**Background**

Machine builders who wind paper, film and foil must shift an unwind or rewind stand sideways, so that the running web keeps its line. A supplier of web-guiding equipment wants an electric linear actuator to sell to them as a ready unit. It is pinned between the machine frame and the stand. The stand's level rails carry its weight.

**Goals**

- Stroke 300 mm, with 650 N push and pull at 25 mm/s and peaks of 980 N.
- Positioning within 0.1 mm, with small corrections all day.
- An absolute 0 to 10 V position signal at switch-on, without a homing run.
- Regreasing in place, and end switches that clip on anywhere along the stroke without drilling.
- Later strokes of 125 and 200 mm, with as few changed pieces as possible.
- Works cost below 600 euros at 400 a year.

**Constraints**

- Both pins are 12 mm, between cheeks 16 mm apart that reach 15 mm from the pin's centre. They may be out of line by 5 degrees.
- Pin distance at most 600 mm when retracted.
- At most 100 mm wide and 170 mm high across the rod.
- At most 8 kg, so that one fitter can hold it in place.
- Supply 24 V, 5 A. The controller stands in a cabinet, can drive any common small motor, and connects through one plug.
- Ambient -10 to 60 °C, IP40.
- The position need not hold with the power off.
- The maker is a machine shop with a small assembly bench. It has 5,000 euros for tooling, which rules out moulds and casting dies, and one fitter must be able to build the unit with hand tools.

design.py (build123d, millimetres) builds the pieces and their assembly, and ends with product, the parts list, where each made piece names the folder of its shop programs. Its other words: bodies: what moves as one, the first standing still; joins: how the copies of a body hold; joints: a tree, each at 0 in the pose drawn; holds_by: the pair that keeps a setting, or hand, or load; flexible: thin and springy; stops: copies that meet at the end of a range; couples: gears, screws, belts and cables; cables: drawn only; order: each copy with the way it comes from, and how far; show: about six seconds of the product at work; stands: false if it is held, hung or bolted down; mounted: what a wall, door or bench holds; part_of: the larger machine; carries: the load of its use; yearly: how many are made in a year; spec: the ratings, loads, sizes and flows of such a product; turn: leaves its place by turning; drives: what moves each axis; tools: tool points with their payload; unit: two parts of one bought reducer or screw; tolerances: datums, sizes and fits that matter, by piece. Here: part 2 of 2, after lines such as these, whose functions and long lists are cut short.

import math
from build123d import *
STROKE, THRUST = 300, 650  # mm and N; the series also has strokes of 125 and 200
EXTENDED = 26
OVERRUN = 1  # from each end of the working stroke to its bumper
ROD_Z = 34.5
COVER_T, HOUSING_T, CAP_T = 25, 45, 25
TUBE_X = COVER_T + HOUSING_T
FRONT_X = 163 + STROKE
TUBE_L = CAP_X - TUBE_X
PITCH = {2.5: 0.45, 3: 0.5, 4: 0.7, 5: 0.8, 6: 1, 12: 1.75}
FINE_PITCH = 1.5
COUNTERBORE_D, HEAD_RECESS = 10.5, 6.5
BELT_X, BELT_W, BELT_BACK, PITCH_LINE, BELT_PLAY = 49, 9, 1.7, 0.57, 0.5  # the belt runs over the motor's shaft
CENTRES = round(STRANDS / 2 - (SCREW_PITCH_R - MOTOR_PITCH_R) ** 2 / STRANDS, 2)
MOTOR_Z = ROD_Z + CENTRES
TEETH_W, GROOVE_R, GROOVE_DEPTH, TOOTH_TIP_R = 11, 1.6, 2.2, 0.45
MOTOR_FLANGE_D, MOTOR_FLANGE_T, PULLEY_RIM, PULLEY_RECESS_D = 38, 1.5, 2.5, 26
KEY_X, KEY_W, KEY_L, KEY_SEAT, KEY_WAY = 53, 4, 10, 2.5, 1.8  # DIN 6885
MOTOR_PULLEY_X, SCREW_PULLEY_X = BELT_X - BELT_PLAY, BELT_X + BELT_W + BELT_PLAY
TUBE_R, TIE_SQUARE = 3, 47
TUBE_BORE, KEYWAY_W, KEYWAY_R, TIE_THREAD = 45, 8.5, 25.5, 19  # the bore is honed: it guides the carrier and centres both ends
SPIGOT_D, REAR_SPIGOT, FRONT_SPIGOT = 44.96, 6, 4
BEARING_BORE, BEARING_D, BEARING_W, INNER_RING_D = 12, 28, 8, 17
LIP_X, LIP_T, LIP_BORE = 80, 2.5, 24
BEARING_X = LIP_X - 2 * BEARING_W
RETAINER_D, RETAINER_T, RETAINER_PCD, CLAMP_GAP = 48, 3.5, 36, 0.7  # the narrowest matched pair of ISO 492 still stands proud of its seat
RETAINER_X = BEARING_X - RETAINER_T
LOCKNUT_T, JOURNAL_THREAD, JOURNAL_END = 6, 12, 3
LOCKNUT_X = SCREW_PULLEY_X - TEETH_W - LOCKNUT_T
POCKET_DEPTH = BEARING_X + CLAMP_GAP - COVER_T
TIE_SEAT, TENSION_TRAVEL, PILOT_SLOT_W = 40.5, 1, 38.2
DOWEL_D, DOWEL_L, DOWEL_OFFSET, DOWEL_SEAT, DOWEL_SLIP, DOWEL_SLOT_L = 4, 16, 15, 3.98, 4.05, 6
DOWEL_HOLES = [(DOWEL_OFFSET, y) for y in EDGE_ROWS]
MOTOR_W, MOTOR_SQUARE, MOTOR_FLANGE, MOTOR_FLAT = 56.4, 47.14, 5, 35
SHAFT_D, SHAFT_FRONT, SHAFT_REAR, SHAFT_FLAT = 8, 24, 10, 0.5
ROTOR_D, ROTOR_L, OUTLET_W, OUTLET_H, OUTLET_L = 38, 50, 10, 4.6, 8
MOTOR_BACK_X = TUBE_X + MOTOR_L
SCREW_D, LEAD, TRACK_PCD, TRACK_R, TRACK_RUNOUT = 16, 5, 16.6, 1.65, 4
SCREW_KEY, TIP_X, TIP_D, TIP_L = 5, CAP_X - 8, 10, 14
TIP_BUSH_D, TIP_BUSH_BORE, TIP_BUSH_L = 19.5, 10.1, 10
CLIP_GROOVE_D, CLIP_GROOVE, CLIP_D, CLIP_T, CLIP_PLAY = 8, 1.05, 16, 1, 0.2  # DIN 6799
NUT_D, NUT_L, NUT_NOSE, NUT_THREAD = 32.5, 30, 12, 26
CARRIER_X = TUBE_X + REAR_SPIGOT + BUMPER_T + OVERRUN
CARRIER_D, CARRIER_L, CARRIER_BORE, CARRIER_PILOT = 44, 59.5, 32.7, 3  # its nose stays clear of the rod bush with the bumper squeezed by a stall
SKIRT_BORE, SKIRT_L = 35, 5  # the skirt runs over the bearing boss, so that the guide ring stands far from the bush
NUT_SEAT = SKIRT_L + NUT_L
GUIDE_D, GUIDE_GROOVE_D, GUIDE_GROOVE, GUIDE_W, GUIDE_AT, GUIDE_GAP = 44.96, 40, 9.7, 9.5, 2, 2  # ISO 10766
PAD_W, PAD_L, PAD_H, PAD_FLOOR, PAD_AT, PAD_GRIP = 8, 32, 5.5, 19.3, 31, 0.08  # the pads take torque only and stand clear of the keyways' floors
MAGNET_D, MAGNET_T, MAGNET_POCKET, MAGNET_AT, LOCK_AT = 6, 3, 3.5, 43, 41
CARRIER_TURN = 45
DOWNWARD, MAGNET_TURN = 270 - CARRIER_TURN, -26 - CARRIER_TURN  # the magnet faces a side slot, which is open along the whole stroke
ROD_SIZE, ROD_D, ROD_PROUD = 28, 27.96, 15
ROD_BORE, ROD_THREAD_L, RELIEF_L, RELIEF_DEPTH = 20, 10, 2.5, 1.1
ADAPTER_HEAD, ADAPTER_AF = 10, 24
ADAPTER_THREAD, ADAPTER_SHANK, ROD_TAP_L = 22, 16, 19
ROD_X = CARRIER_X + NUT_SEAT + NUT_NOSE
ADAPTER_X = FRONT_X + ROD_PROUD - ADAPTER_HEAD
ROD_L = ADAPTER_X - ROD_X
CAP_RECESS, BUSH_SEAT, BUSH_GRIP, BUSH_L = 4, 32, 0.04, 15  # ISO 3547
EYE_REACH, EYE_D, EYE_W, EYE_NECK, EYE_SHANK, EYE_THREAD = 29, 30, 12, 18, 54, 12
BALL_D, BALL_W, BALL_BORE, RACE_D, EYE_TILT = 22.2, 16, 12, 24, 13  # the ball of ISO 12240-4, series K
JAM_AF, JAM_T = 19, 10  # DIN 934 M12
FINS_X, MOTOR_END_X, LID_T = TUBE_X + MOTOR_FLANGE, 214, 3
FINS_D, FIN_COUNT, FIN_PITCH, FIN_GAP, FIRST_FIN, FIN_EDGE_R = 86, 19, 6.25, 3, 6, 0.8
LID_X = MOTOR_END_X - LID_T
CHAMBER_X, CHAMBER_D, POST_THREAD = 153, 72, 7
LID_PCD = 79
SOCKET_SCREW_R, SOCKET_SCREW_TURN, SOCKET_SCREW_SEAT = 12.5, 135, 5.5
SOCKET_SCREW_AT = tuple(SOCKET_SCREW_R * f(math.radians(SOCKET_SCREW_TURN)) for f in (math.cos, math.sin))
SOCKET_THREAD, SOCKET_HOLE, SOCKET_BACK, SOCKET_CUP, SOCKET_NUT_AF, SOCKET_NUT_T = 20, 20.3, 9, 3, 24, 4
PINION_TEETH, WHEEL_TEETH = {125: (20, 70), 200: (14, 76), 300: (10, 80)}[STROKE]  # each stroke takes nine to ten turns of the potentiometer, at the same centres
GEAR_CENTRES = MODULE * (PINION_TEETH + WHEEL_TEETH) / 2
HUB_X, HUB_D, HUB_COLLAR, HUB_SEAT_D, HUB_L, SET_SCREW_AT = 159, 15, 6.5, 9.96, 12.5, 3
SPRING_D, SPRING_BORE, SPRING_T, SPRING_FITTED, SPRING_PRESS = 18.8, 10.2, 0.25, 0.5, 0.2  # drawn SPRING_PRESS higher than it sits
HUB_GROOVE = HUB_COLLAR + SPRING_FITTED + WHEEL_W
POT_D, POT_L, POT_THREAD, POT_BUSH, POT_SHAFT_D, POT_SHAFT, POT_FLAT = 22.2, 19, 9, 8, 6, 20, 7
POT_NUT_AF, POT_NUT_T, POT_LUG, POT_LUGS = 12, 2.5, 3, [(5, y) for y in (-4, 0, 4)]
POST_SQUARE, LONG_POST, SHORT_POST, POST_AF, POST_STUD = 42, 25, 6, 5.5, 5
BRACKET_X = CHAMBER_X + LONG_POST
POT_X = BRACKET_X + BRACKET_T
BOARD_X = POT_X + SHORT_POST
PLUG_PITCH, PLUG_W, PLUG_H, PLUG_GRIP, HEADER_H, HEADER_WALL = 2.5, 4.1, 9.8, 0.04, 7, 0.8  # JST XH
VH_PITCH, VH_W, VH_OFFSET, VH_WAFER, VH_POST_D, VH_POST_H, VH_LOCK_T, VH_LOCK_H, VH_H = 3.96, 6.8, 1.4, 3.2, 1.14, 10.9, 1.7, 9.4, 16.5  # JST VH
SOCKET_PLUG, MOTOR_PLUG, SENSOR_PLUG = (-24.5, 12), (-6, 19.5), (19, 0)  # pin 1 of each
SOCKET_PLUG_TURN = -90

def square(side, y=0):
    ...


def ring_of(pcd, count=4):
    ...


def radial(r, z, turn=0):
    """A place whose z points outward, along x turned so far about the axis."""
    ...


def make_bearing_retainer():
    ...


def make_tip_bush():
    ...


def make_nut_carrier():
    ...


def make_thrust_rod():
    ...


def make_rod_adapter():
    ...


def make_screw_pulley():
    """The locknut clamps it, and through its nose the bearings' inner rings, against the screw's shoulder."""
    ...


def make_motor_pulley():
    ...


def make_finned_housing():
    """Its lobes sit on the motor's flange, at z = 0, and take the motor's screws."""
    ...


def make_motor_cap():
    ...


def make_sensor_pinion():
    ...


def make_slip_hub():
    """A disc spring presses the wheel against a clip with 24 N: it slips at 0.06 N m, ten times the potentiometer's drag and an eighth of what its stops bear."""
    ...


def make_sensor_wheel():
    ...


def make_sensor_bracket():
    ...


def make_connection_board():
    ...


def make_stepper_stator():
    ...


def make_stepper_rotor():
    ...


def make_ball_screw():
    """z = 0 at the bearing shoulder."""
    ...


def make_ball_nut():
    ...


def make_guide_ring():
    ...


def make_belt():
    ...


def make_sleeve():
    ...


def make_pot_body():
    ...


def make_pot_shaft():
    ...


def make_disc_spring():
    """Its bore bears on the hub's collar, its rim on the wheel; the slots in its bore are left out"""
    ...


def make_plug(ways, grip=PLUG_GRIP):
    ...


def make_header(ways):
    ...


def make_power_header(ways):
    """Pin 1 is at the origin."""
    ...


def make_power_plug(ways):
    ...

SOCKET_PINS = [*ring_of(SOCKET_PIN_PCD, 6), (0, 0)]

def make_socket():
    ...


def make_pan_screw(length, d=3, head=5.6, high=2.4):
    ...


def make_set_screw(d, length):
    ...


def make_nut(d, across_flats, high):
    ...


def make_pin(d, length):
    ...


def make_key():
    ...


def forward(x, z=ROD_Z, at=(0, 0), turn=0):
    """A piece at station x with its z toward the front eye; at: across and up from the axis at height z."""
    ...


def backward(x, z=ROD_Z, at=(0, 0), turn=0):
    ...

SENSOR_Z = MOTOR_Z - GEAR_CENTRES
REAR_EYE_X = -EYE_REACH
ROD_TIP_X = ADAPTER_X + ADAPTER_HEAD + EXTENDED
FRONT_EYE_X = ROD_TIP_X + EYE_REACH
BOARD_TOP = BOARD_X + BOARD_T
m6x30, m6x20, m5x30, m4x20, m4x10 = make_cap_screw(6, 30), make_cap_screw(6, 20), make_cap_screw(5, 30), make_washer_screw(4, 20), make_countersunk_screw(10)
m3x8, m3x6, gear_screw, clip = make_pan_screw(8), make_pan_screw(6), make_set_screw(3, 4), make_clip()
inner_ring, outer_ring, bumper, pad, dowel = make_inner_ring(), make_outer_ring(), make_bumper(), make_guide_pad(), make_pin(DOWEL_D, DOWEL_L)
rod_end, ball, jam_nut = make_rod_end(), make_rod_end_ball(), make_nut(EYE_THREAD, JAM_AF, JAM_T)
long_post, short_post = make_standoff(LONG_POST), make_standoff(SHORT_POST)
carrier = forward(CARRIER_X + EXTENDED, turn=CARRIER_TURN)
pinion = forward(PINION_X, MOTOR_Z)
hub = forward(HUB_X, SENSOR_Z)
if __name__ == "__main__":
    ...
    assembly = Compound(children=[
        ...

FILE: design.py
        *[backward(COVER_T + TIE_SEAT, at=p) * m6x20 for p in square(TIE_SQUARE)],  # Tube screw
        *[forward(FRONT_X - HEAD_RECESS, at=p) * m6x30 for p in square(TIE_SQUARE)],  # Cap screw
        *[forward(BEARING_X + k * BEARING_W) * outer_ring for k in range(2)],  # Bearing outer ring
        *[forward(BEARING_X + k * BEARING_W) * inner_ring for k in range(2)],  # Bearing inner ring
        backward(BEARING_X) * make_bearing_retainer(),  # Bearing retainer-1
        *[backward(RETAINER_X, at=p) * m4x10 for p in ring_of(RETAINER_PCD)],  # Retainer screw
        forward(LIP_X) * make_ball_screw(),  # Ball screw-1
        forward(KEY_X + KEY_L / 2) * radial(BEARING_BORE / 2 - KEY_SEAT, 0, 90) * make_key(),  # Pulley key-1
        forward(LOCKNUT_X) * make_nut(BEARING_BORE, 18, LOCKNUT_T),  # Locknut-1
        forward(TIP_X) * make_tip_bush(),  # Tip bush-1
        forward(TIP_X + TIP_BUSH_L + CLIP_PLAY) * clip,  # Tip clip-1
        forward(CARRIER_X + SKIRT_L + EXTENDED) * make_ball_nut(),  # Ball nut-1
        carrier * make_nut_carrier(),  # Nut carrier-1
        carrier * Pos(0, 0, GUIDE_AT + (GUIDE_GROOVE - GUIDE_W) / 2) * make_guide_ring(),  # Guide ring-1
        *[carrier * radial(PAD_FLOOR, PAD_AT, turn) * pad for turn in (0, 180)],  # Guide pad
        carrier * radial(CARRIER_D / 2 - MAGNET_POCKET, MAGNET_AT, MAGNET_TURN) * make_pin(MAGNET_D, MAGNET_T),  # Magnet-1
        carrier * radial(NUT_THREAD / 2 + 8, LOCK_AT, DOWNWARD) * make_set_screw(4, 8),  # Nut set screw-1
        forward(ROD_X + EXTENDED) * make_thrust_rod(),  # Thrust rod-1
        forward(ADAPTER_X + EXTENDED) * make_rod_adapter(),  # Rod adapter-1
        *[place * jam_nut for place in (backward(0, turn=90), forward(ROD_TIP_X, turn=90))],  # Jam nut
        *[place * rod_end for place in (backward(REAR_EYE_X), forward(FRONT_EYE_X))],  # Rod end
        *[place * ball for place in (backward(REAR_EYE_X), forward(FRONT_EYE_X))],  # Rod end ball
        backward(SCREW_PULLEY_X, turn=-90) * make_screw_pulley(),  # Screw pulley-1
        forward(MOTOR_PULLEY_X, MOTOR_Z) * make_motor_pulley(),  # Motor pulley-1
        forward(MOTOR_PULLEY_X - MOTOR_FLANGE_T, MOTOR_Z) * make_sleeve(),  # Motor sleeve-1
        forward(BELT_X) * make_belt(),  # Toothed belt-1
        forward(TUBE_X, MOTOR_Z) * make_stepper_stator(),  # Stepper motor-1
        forward(TUBE_X, MOTOR_Z) * make_stepper_rotor(),  # Stepper rotor-1
        *[backward(COVER_T + POCKET_DEPTH, MOTOR_Z, p) * m4x20 for p in square(MOTOR_SQUARE)],  # Motor screw
        forward(FINS_X, MOTOR_Z) * make_finned_housing(),  # Finned housing-1
        pinion * make_sensor_pinion(),  # Sensor pinion-1
        hub * make_slip_hub(),  # Slip hub-1
        hub * Pos(0, 0, HUB_COLLAR - SPRING_PRESS / 2) * make_disc_spring(),  # Disc spring-1
        hub * Pos(0, 0, HUB_COLLAR + SPRING_FITTED) * make_sensor_wheel(),  # Sensor wheel-1
        hub * Pos(0, 0, HUB_GROOVE) * clip,  # Hub clip-1
        *[gear * radial(d / 2 - SHAFT_FLAT + 4, SET_SCREW_AT) * gear_screw for gear, d in ((pinion, SHAFT_D), (hub, POT_SHAFT_D))],  # Gear set screw
        *[forward(CHAMBER_X, MOTOR_Z, p) * long_post for p in square(POST_SQUARE)],  # Bracket standoff
        forward(BRACKET_X, MOTOR_Z) * make_sensor_bracket(),  # Sensor bracket-1
        forward(POT_X, SENSOR_Z) * make_pot_body(),  # Potentiometer-1
        forward(POT_X, SENSOR_Z) * make_pot_shaft(),  # Potentiometer shaft-1
        backward(BRACKET_X, SENSOR_Z) * make_nut(POT_THREAD, POT_NUT_AF, POT_NUT_T),  # Potentiometer nut-1
        *[forward(POT_X, MOTOR_Z, p) * short_post for p in square(POST_SQUARE)],  # Board standoff
        forward(BOARD_X, MOTOR_Z) * make_connection_board(),  # Connection board-1
        forward(BOARD_TOP, MOTOR_Z, SOCKET_PLUG, SOCKET_PLUG_TURN) * make_power_header(7),  # Socket header-1
        forward(BOARD_TOP, MOTOR_Z, MOTOR_PLUG) * make_power_header(4),  # Motor header-1
        forward(BOARD_TOP, MOTOR_Z, SENSOR_PLUG) * make_header(3),  # Sensor header-1
        forward(BOARD_TOP, MOTOR_Z, SOCKET_PLUG, SOCKET_PLUG_TURN) * make_power_plug(7),  # Socket plug-1
        forward(BOARD_TOP, MOTOR_Z, MOTOR_PLUG) * make_power_plug(4),  # Motor plug-1
        forward(BOARD_TOP, MOTOR_Z, SENSOR_PLUG) * make_plug(3),  # Sensor plug-1
        *[forward(BOARD_TOP, MOTOR_Z, p) * m3x6 for p in square(POST_SQUARE)],  # Board screw
        forward(LID_X, MOTOR_Z) * make_motor_cap(),  # Motor cap-1
        *[forward(MOTOR_END_X, MOTOR_Z, p) * m3x8 for p in ring_of(LID_PCD)],  # Motor cap screw
        forward(MOTOR_END_X, MOTOR_Z) * make_socket(),  # Socket-1
        backward(LID_X, MOTOR_Z) * make_nut(SOCKET_THREAD, SOCKET_NUT_AF, SOCKET_NUT_T),  # Socket nut-1
        forward(MOTOR_END_X + SOCKET_SCREW_SEAT, MOTOR_Z, SOCKET_SCREW_AT) * make_pan_screw(8, d=2.5, head=5, high=2.1),  # Socket screw-1
    ])


# ---------------------------------------------------------------- Product

def made(name, material, finish, **more):
    return {name: {"folder": name.lower().replace(" ", "_"), "material": material, "finish": finish, **more}}


def thread(male, d, pitch, start, end, at=(0, 0)):
    return {"male": male, "d": d, "pitch": pitch, "from": [*at, start], "to": [*at, end]}


def copies(name, count=4):
    return [f"{name}-{k + 1}" for k in range(count)]


def from_front(*names, travel=60):
    return {"put": list(names), "from": [1, 0, 0], "travel": travel}


def from_rear(*names, travel=60):
    return {"put": list(names), "from": [-1, 0, 0], "travel": travel}


def lead(d, colour, *way):
    """A wire in the sensor chamber: places (x, across, up) about the motor's axis, each with its heading."""
    return {"d": d, "finish": f"{colour} plastic", "through": [["frame", [x, y, MOTOR_Z + z], list(heading)] for (x, y, z), heading in way]}


AHEAD, BACK, LEFT, RIGHT, RISE, FALL = (1, 0, 0), (-1, 0, 0), (0, -1, 0), (0, 1, 0), (0, 0, 1), (0, 0, -1)
PLUG_TOP, POWER_TOP = BOARD_TOP + PLUG_H, BOARD_TOP + VH_H
CUP_X = MOTOR_END_X - SOCKET_BACK - SOCKET_CUP
PHASE_COLOURS, VH_WIRE = ("black", "green", "red", "blue"), 1.7  # 0.5 mm2 in every JST VH contact
LOOP_HEIGHTS = (3.5, 5, 3.5, 3.5, 6, 5, 3.5)  # of the socket's leads above the board


def motor_lead(k):
    y, out, high = MOTOR_PLUG[0] + k * VH_PITCH, (k - 1.5) * 2, (MOTOR_W + OUTLET_H) / 2
    bend = (high - MOTOR_PLUG[1]) / 2
    return lead(VH_WIRE, PHASE_COLOURS[k], ((MOTOR_BACK_X, out, high), AHEAD), ((CHAMBER_X + 2, out, high), AHEAD), ((BRACKET_X - 1, y, high), AHEAD),
                ((POWER_TOP, y, high), AHEAD), ((POWER_TOP + bend, y, high - bend), FALL), ((POWER_TOP, y, MOTOR_PLUG[1]), BACK))


def sensor_lead(k):
    y, (lug_y, lug_z) = SENSOR_PLUG[0] + k * PLUG_PITCH, POT_LUGS[2 - k]
    lug_x, z = POT_X + POT_L + POT_LUG, lug_z - GEAR_CENTRES
    return lead(1, ("brown", "white", "yellow")[k], ((lug_x, lug_y, z), AHEAD), ((lug_x + 4, lug_y + 4, z), RIGHT), ((lug_x + 3, y, -5), RISE), ((PLUG_TOP, y, SENSOR_PLUG[1]), BACK))


def socket_lead(k, bend=5.2):
    """With a loop under the socket that lets the cap be lifted off the plug."""
    y, z, (cup_y, cup_z) = SOCKET_PLUG[0], SOCKET_PLUG[1] - k * VH_PITCH, SOCKET_PINS[(1, 2, 0, 6, 3, 4, 5)[k]]
    down, low = y + 2 * bend, BOARD_TOP + LOOP_HEIGHTS[k]
    loop = math.hypot(cup_y - down, cup_z - z) / 2
    across = (0, (cup_y - down) / (2 * loop), (cup_z - z) / (2 * loop))
    return lead(VH_WIRE, (*PHASE_COLOURS, "white", "brown", "yellow")[k],
                ((POWER_TOP, y, z), AHEAD), ((POWER_TOP + bend, y + bend, z), RIGHT), ((POWER_TOP, down, z), BACK), ((low + loop, down, z), BACK),
                ((low, (down + cup_y) / 2, (z + cup_z) / 2), across), ((low + loop, cup_y, cup_z), AHEAD), ((CUP_X, cup_y, cup_z), AHEAD))


ALUMINIUM, STEEL, ACETAL = "aluminium 6061-T6", "free-cutting steel 11SMnPb30", "acetal (POM)"
BLACK, TURNED_BLACK = "#323334 anodised", "#46434a anodised"
STEPPER = "stepper motor NEMA 23, 56 x 77, two-phase 1.8 deg, 24 V 4.2 A, 1.6 mH, 1.8 N m, double shaft 8"
BALL_SCREW = "ball screw 16 x 5 with preloaded cylindrical nut, wipers and grease hole, ends machined"  # 2 cm3 of NLGI 2 lithium grease in the nut and a film on the screw; the rod stays empty, as the tip bush sweeps its bore
BEARING = "angular contact ball bearing 7001 2RS, 12 x 28 x 8, matched back to back"
ROD_END = "spherical rod end 12 x 16, head 30, male M12 threaded up to the neck"
POTENTIOMETER = "ten-turn potentiometer 5 kOhm 2 W, shaft 6"
PLUGS = {"Socket": ("VH", 7, 10), "Motor": ("VH", 4, 10), "Sensor": ("XH", 3, 3)}  # series, ways, amperes
RETRACTED, OUT = -EXTENDED, STROKE - EXTENDED

product = {
    "name": "Electric linear actuator for web guiding, 650 N, 300 mm stroke",
    "yearly": 400,
    "pieces": {
        **made("Drive housing", ALUMINIUM, BLACK),
        **made("Rear cover", ALUMINIUM, BLACK, threads=[thread(False, EYE_THREAD, PITCH[12], 0, COVER_T)]),
        **made("Profile tube", "aluminium 6063-T6", "aluminium"),
        **made("Front cap", ALUMINIUM, BLACK),
        **made("Bumper", "rubber NBR", "black rubber"),
        **made("Bearing retainer", STEEL, "blackened steel"),
        **made("Tip bush", ACETAL, "white plastic"),
        **made("Nut carrier", ALUMINIUM, "aluminium", threads=[thread(False, NUT_THREAD, FINE_PITCH, NUT_SEAT, CARRIER_L - CARRIER_PILOT)]),
        **made("Guide pad", ACETAL, "white plastic"),
        **made("Thrust rod", "stainless steel 304", "polished stainless steel", threads=[
            thread(True, NUT_THREAD, FINE_PITCH, 0, ROD_THREAD_L - RELIEF_L), thread(False, ADAPTER_THREAD, FINE_PITCH, ROD_L, ROD_L - ROD_TAP_L)]),
        **made("Rod adapter", STEEL, "chrome", threads=[
            thread(True, ADAPTER_THREAD, FINE_PITCH, -RELIEF_L, -ADAPTER_SHANK), thread(False, EYE_THREAD, PITCH[12], ADAPTER_HEAD, -ADAPTER_SHANK)]),
        **made("Screw pulley", STEEL, "blackened steel"),
        **made("Motor pulley", ALUMINIUM, "aluminium"),
        **made("Finned housing", "aluminium 6063-T6", TURNED_BLACK),
        **made("Motor cap", ALUMINIUM, TURNED_BLACK),
        **made("Sensor pinion", "stainless steel 303", "stainless steel"),
        **made("Slip hub", "stainless steel 303", "stainless steel"),
        **made("Sensor wheel", "brass C360", "brass"),
        **made("Sensor bracket", "aluminium 5052-H32", "aluminium"),
        **made("Connection board", "FR4", "green plastic"),
        "Stepper motor": {"bought": STEPPER, "finish": "black paint", "material": "steel", "grams": 800},
        "Stepper rotor": {"bought": STEPPER, "finish": "steel", "material": "steel", "grams": 280},
        "Ball screw": {"bought": BALL_SCREW, "finish": "steel", "material": "hardened steel", "grams": 520,
                       "threads": [thread(True, BEARING_BORE, 1, LOCKNUT_X - JOURNAL_END - LIP_X, LOCKNUT_X - JOURNAL_END + JOURNAL_THREAD - LIP_X)]},
        "Ball nut": {"bought": BALL_SCREW, "finish": "steel", "material": "hardened steel", "grams": 160,
                     "threads": [thread(True, NUT_THREAD, FINE_PITCH, NUT_L, NUT_L + NUT_NOSE)]},
        "Bearing outer ring": {"bought": BEARING, "finish": "steel", "material": "bearing steel", "grams": 14},
        "Bearing inner ring": {"bought": BEARING, "finish": "steel", "material": "bearing steel", "grams": 7},
        "Toothed belt": {"bought": "toothed belt HTD 275-5M-9, glass cord", "finish": "black rubber", "material": "rubber CR", "grams": 10},
        "Pulley key": {"bought": "parallel key DIN 6885 A 4 x 4 x 10", "finish": "steel", "material": "steel C45", "grams": 1},
        "Motor sleeve": {"bought": "taper sleeve shaft clamp 8 x 16, 9 N m", "finish": "blackened steel", "material": "steel", "grams": 22},
        "Rod bush": {"bought": "self-lubricating plain bush ISO 3547 28 x 32 x 15, PTFE-lined bronze", "finish": "bronze", "material": "bronze", "grams": 21},
        "Guide ring": {"bought": "split guide ring ISO 10766 45 x 40 x 9.5, carbon-filled PTFE for aluminium bores", "finish": "black plastic", "material": "PTFE", "grams": 6},
        "Disc spring": {"bought": "slotted disc spring 18.8 x 10.2 x 0.25, 1.05 high when free, 24 N at 0.5", "finish": "blackened steel", "material": "spring steel", "grams": 0.35, "flexible": True},
        "Wiper": {"bought": "rod wiper 28 x 36 x 4.5, polyurethane", "finish": "black rubber", "material": "TPU", "grams": 2},
        "Rod end": {"bought": ROD_END, "finish": "zinc steel", "material": "steel", "grams": 70,
                    "threads": [thread(True, EYE_THREAD, PITCH[12], -EYE_NECK, -EYE_SHANK)]},
        "Rod end ball": {"bought": ROD_END, "finish": "steel", "material": "bearing steel", "grams": 26},
        "Jam nut": {"bought": "hexagon nut DIN 934 M12", "finish": "zinc steel", "material": "steel", "grams": 16,
                    "threads": [thread(False, EYE_THREAD, PITCH[12], 0, JAM_T)]},
        "Potentiometer": {"bought": POTENTIOMETER, "finish": "blue plastic", "material": "PBT", "grams": 16,
                          "threads": [thread(True, POT_THREAD, 0.75, 0, -POT_BUSH)]},
        "Potentiometer shaft": {"bought": POTENTIOMETER, "finish": "stainless steel", "material": "stainless steel", "grams": 6},
        "Potentiometer nut": {"bought": "panel nut M9 x 0.75", "finish": "zinc steel", "material": "steel", "grams": 1,
                              "threads": [thread(False, POT_THREAD, 0.75, 0, POT_NUT_T)]},
        "Socket": {"bought": "round panel socket, 7 pins, 250 V 10 A, M20 x 1.5, with a hole for a locking screw", "finish": "black plastic", "material": "PA6", "grams": 18,
                   "threads": [thread(True, SOCKET_THREAD, FINE_PITCH, 0, -SOCKET_BACK)]},
        "Socket nut": {"bought": "panel nut M20 x 1.5", "finish": "nickel", "material": "brass", "grams": 6,
                       "threads": [thread(False, SOCKET_THREAD, FINE_PITCH, 0, SOCKET_NUT_T)]},
        **{name: {"bought": f"hexagon standoff M3 x {length}, male-female", "finish": "brass", "material": "brass", "grams": grams,
                  "threads": [thread(True, 3, PITCH[3], 0, -POST_STUD), thread(False, 3, PITCH[3], length, length - POST_STUD)]}
           for name, length, grams in (("Bracket standoff", LONG_POST, 5), ("Board standoff", SHORT_POST, 1.3))},
        **{f"{name} {part}": {"bought": f"JST {series} {part}, {ways} ways, keyed, {amps} A", "finish": "white plastic", "material": "PA6", "grams": 0.05 * amps * ways}
           for name, (series, ways, amps) in PLUGS.items() for part in ("header", "plug")},
        "Locknut": {"bought": "ISO4035 M12x1"},  # medium thread lock goes on it, on rod and adapter, and on every screw
        "Tip clip": {"bought": "DIN6799 8"},
        "Hub clip": {"bought": "DIN6799 8"},
        "Magnet": {"bought": "MAGNET 6x3"},
        "Dowel": {"bought": "ISO2338 4x16"},
        "Cover screw": {"bought": "ISO4762 M5x30", "finish": "zinc steel"},
        "Tube screw": {"bought": "ISO4762 M6x20", "finish": "zinc steel"},
        "Cap screw": {"bought": "ISO4762 M6x30", "finish": "zinc steel"},
        "Retainer screw": {"bought": "ISO10642 M4x10"},  # 1 N m: the retainer stands clear of the floor, and bears on the outer ring alone
        "Grease plug": {"bought": "ISO10642 M4x6", "finish": "stainless steel"},
        "Motor screw": {"bought": "socket cap screw M4 x 20 with captive washer 8", "finish": "zinc steel", "material": "steel", "grams": 3,
                        "threads": [thread(True, 4, PITCH[4], 0, -19.5)]},  # worked from the belt side: only the rear cover comes off to tension the belt
        "Socket screw": {"bought": "ISO7045 M2.5x8"},
        "Motor cap screw": {"bought": "ISO7045 M3x8"},
        "Board screw": {"bought": "ISO7045 M3x6"},
        "Nut set screw": {"bought": "ISO4026 M4x8"},
        "Gear set screw": {"bought": "ISO4026 M3x4"},
    },
    "bodies": {
        "frame": ["Drive housing-1"],
        "rod": ["Ball nut-1", "Nut carrier-1", "Guide ring-1", *copies("Guide pad", 2), "Bumper-2", "Magnet-1", "Nut set screw-1", "Thrust rod-1", "Rod adapter-1", "Jam nut-2", "Rod end-2"],
        "screw": ["Ball screw-1", *copies("Bearing inner ring", 2), "Pulley key-1", "Locknut-1", "Screw pulley-1", "Tip bush-1", "Tip clip-1"],
        "rotor": ["Stepper rotor-1", "Motor pulley-1", "Motor sleeve-1", "Sensor pinion-1", "Gear set screw-1"],
        "wheel": ["Sensor wheel-1"],
        "wiper": ["Potentiometer shaft-1", "Slip hub-1", "Disc spring-1", "Hub clip-1", "Gear set screw-2"],
        "rear ball": ["Rod end ball-1"],
        "front ball": ["Rod end ball-2"],
    },
    "joins": [
        ["Rod bush-1", "Front cap-1", "press"],
        ["Bumper-1", "Drive housing-1", "glue"],
        ["Bumper-2", "Nut carrier-1", "glue"],
        ["Magnet-1", "Nut carrier-1", "glue"],
        ["Tip clip-1", "Ball screw-1", "snap"],
        ["Hub clip-1", "Slip hub-1", "snap"],
        ["Guide ring-1", "Nut carrier-1", "snap"],  # it is split, and springs over the skirt into its groove
        *[[dowel, "Drive housing-1", "press"] for dowel in copies("Dowel", 2)],
        *[[pad, "Nut carrier-1", "press"] for pad in copies("Guide pad", 2)],  # for assembly; the keyways then shut them in
        ["Motor sleeve-1", "Stepper rotor-1", "clamp"],
        ["Motor sleeve-1", "Motor pulley-1", "clamp"],
        *[[f"{name} header-1", "Connection board-1", "solder"] for name in PLUGS],
        *[[f"{name} plug-1", f"{name} header-1", "press"] for name in PLUGS],  # a friction lock that a hand pulls apart
    ],
    "joints": [
        {"name": "stroke", "type": "slide", "on": "frame", "moves": "rod", "at": [FRONT_X, 0, ROD_Z], "axis": [1, 0, 0], "range": [RETRACTED - OVERRUN, OUT + OVERRUN]},
        {"name": "screw", "type": "hinge", "on": "frame", "moves": "screw", "at": [LIP_X - BEARING_W, 0, ROD_Z], "axis": [1, 0, 0]},
        {"name": "motor", "type": "hinge", "on": "frame", "moves": "rotor", "at": [TUBE_X, 0, MOTOR_Z], "axis": [1, 0, 0]},
        {"name": "sensor", "type": "hinge", "on": "frame", "moves": "wheel", "at": [POT_X, 0, SENSOR_Z], "axis": [1, 0, 0]},
        {"name": "slip", "type": "hinge", "on": "wheel", "moves": "wiper", "at": [HUB_X + HUB_GROOVE, 0, SENSOR_Z], "axis": [1, 0, 0],
         "holds_by": ["Disc spring-1", "Sensor wheel-1"]},  # it slips only at the potentiometer's stops
        *[{"name": f"{end} eye", "type": "ball", "on": body, "moves": f"{end} ball", "at": [x, 0, ROD_Z], "axis": [0, 1, 0],
           "range": {"tilt": [-EYE_TILT, EYE_TILT], "lean": [-EYE_TILT, EYE_TILT], "turn": [-180, 180]}}
          for end, body, x in (("rear", "frame", REAR_EYE_X), ("front", "rod", FRONT_EYE_X))],
    ],
    "stops": [
        {"joint": "stroke", "at": RETRACTED - OVERRUN, "between": ["Nut carrier-1", "Bumper-1"]},
        {"joint": "stroke", "at": OUT + OVERRUN, "between": ["Bumper-2", "Front cap-1"]},
    ],
    "couples": [
        {"follows": "screw", "drive": "stroke", "ratio": -360 / LEAD, "between": ["Ball screw-1", "Ball nut-1"], "unit": True},
        {"follows": "motor", "drive": "screw", "between": ["Motor pulley-1", "Screw pulley-1"], "belt": "Toothed belt-1"},
        {"follows": "sensor", "drive": "motor", "ratio": -PINION_TEETH / WHEEL_TEETH, "between": ["Sensor wheel-1", "Sensor pinion-1"]},
    ],
    # With friction, the rated thrust takes 0.72 N m at the screw and 0.58 at the motor, which has 1 N m at 380 rpm; the peak takes 0.83.
    # Pinned at full stroke, its own weight puts 130 N on the rod bush and 105 N on the guide ring, and tilts the rod 0.6 mrad in their play.
    # The screw runs backward under load: only holding current keeps the position.
    "drives": [{"joint": "stroke", "by": ["Stepper motor-1", "Stepper rotor-1"], "rated": THRUST, "peak": 980, "speed": 25, "brake": False}],
    "tools": [{"on": "Rod end ball-2", "at": [FRONT_EYE_X, 0, ROD_Z], "payload_kg": round(THRUST / 9.81)}],  # the load is a thrust along the rod, and no weight hangs on the eye
    "carries": [{"on": ["Rod end ball-2"], "newtons": THRUST, "way": [-1, 0, 0]}],
    # Supply: the web guide controller in the cabinet, on a 24 V 5 A rail supply that limits its current; the host's stop relay cuts it there.
    # Phases A and B, 24 V chopped, set to 3.3 A rms (4.7 A peak): controller's stepper driver, socket pins 1 to 4, J1, J2, motor leads.
    # Reference 10 V, 2 mA: controller, socket pins 6 and 7, J1, J3, ends of the potentiometer.
    # Position 0 to 10 V: wiper, J3, filter on the board, J1, socket pin 5, controller's analogue input.
    "cables": [*map(motor_lead, range(4)), *map(sensor_lead, range(3)), *map(socket_lead, range(7))],
    "order": [
        {"put": ["Drive housing-1"]},
        from_rear(*copies("Dowel", 2)),
        from_rear("Bearing outer ring-2", "Bearing inner ring-2"),
        from_rear("Bearing outer ring-1", "Bearing inner ring-1"),
        from_rear("Bearing retainer-1"),
        from_rear(*copies("Retainer screw")),
        from_front("Bumper-1"),
        {"group": "screw and rod", "steps": [
            {"put": ["Ball screw-1", "Ball nut-1"]},
            from_front("Nut carrier-1", travel=STROKE + 60),
            {"put": ["Nut set screw-1"], "from": [0, 0, -1], "travel": 20},
            {"put": ["Magnet-1"], "from": [0, *(f(math.radians(CARRIER_TURN + MAGNET_TURN)) for f in (math.cos, math.sin))], "travel": 20},
            *[{"put": [pad], "from": [0, way, way], "travel": 20} for pad, way in zip(copies("Guide pad", 2), (1, -1))],
            from_rear("Guide ring-1", travel=90),
            from_front("Bumper-2", travel=STROKE + 60),
            from_front("Tip bush-1"),
            {"put": ["Tip clip-1"], "from": [0, -1, 0], "travel": 20},
            from_front("Thrust rod-1", travel=STROKE + 60)]},
        from_front("@screw and rod", travel=80),
        {"put": ["Pulley key-1"], "path": [[0, 0, KEY_SEAT + 0.5], [-60, 0, 0]]},
        from_rear("Screw pulley-1"),
        from_rear("Locknut-1"),
        from_front("Profile tube-1", travel=STROKE + 140),
        from_rear(*copies("Tube screw"), travel=70),
        {"put": ["Grease plug-1"], "from": [0, 0, -1], "travel": 20},
        {"group": "front cap", "steps": [{"put": ["Front cap-1"]}, from_rear("Wiper-1"), from_rear("Rod bush-1")]},
        from_front("@front cap", travel=80),
        from_front(*copies("Cap screw")),
        {"group": "motor", "steps": [
            {"put": ["Stepper motor-1", "Stepper rotor-1"]},
            from_front("Sensor pinion-1"),
            {"put": ["Gear set screw-1"], "from": [0, 1, 0], "travel": 20}]},
        from_front("@motor"),
        from_front("Finned housing-1", travel=110),
        from_rear(*copies("Motor screw")),  # tightened once the belt is on, with a spring balance lifting the motor: 43 N a strand
        from_rear("Toothed belt-1"),
        from_rear("Motor pulley-1"),  # set to the belt's line by a depth gauge from the joint face
        from_rear("Motor sleeve-1"),
        from_rear("Rear cover-1"),
        from_rear(*copies("Cover screw")),
        from_front(*copies("Bracket standoff"), travel=80),
        {"group": "slip hub", "steps": [
            {"put": ["Slip hub-1"]},
            from_front("Disc spring-1"),
            from_front("Sensor wheel-1"),
            {"put": ["Hub clip-1"], "from": [0, -1, 0], "travel": 30}]},
        {"group": "sensor", "steps": [
            {"put": ["Sensor bracket-1"]},
            from_front("Potentiometer-1", "Potentiometer shaft-1"),
            from_rear("Potentiometer nut-1"),
            from_rear("@slip hub"),
            {"put": ["Gear set screw-2"], "from": [0, 1, 0], "travel": 40}]},
        from_front("@sensor"),  # slid into mesh on a 0.05 mm strip; a run to both bumpers slips the wheel into phase
        from_front(*copies("Board standoff")),
        {"group": "board", "steps": [{"put": ["Connection board-1"]}, from_front(*(f"{name} header-1" for name in PLUGS))]},
        from_front("@board"),
        from_front(*copies("Board screw")),
        from_front(*(f"{name} plug-1" for name in PLUGS)),
        {"group": "motor cap", "steps": [{"put": ["Motor cap-1"]}, from_front("Socket-1"), from_front("Socket screw-1"), from_rear("Socket nut-1")]},
        from_front("@motor cap"),
        from_front(*copies("Motor cap screw")),
        from_front("Rod adapter-1"),
        {"group": "front eye", "steps": [{"put": ["Rod end-2", "Rod end ball-2"]}, from_rear("Jam nut-2")]},
        from_front("@front eye"),
        {"group": "rear eye", "steps": [{"put": ["Rod end-1", "Rod end ball-1"]}, from_front("Jam nut-1")]},
        from_rear("@rear eye"),
    ],
    "show": [
        {"move": {"stroke": OUT}, "seconds": 2.5},
        {"move": {"stroke": 60, "front eye.tilt": 10}, "seconds": 1.3},  # within the shortest stroke too
        {"move": {"stroke": 90, "front eye.tilt": -10}, "seconds": 0.5},
        {"move": {"stroke": 70, "front eye.tilt": 0}, "seconds": 0.4},
        {"move": {"stroke": RETRACTED}, "seconds": 1.3},
        {"move": {"stroke": 0}, "seconds": 0.4},
    ],

    "tolerances": {
        "Drive housing": {"general": "ISO 2768-mK", "datums": [[0, CENTRES / 2 + 5, HOUSING_T], [BEARING_D / 2, 0, LIP_X - COVER_T - BEARING_W]],
                          "features": [{"at": [0, 0, LIP_X - COVER_T - BEARING_W], "d": BEARING_D, "size": "H7", "ra": 0.8},
                                       {"at": [0, CENTRES / 2, POCKET_DEPTH], "place": 0.05},
                                       {"at": [0, (LIP_BORE + BEARING_D) / 4, LIP_X - COVER_T], "place": 0.05},
                                       {"at": [0, 0, HOUSING_T + REAR_SPIGOT / 2], "d": SPIGOT_D, "size": "h8", "position": 0.04},
                                       *[{"at": [x, y, DOWEL_L / 4], "d": DOWEL_SEAT, "size": "H7", "position": 0.03} for x, y in DOWEL_HOLES]]},
        "Rear cover": {"general": "ISO 2768-mK", "features": [{"at": [*DOWEL_HOLES[0], COVER_T - DOWEL_L / 4], "d": DOWEL_SLIP, "size": "H8", "position": 0.05}]},
        "Profile tube": {"general": "ISO 2768-mK", "features": [{"at": [0, 0, TUBE_L / 2], "d": TUBE_BORE, "size": "H8", "ra": 0.4}]},
        "Front cap": {"general": "ISO 2768-mK", "features": [{"at": [0, 0, CAP_RECESS + BUSH_L / 2], "d": BUSH_SEAT, "size": "H7", "position": 0.03},
                                                             {"at": [0, 0, -FRONT_SPIGOT / 2], "d": SPIGOT_D, "size": "h8", "position": 0.03}]},
        "Nut carrier": {"general": "ISO 2768-mK", "features": [{"at": [0, 0, GUIDE_AT + GUIDE_GROOVE / 2], "d": GUIDE_GROOVE_D, "size": "h8", "position": 0.03}]},
        "Thrust rod": {"general": "ISO 2768-mK", "features": [{"at": [0, 0, ROD_L / 2], "d": ROD_D, "size": "js7", "ra": 0.2}]},
        "Screw pulley": {"general": "ISO 2768-mK", "features": [{"at": [0, 0, TEETH_W / 2], "d": BEARING_BORE, "size": "H7"}]},
    },
    "stands": False,
    "mounted": ["Rod end ball-1"],  # the front eye is pinned too, to the stand that it moves
    "part_of": "web guide of an unwind or rewind stand",
    "spec": {
        "size": [FRONT_EYE_X - REAR_EYE_X + EYE_D, FINS_D, MOTOR_Z + FINS_D / 2],
        "grams": 6600,
        "volts": 24, "watts": 40, "ip": 40, "celsius": [-10, 60], "ambient": 60, "rpm": 380,
        "loads": [{"on": "Rod end ball-2", "newtons": THRUST, "way": [way, 0, 0]} for way in (1, -1)],
    },
}
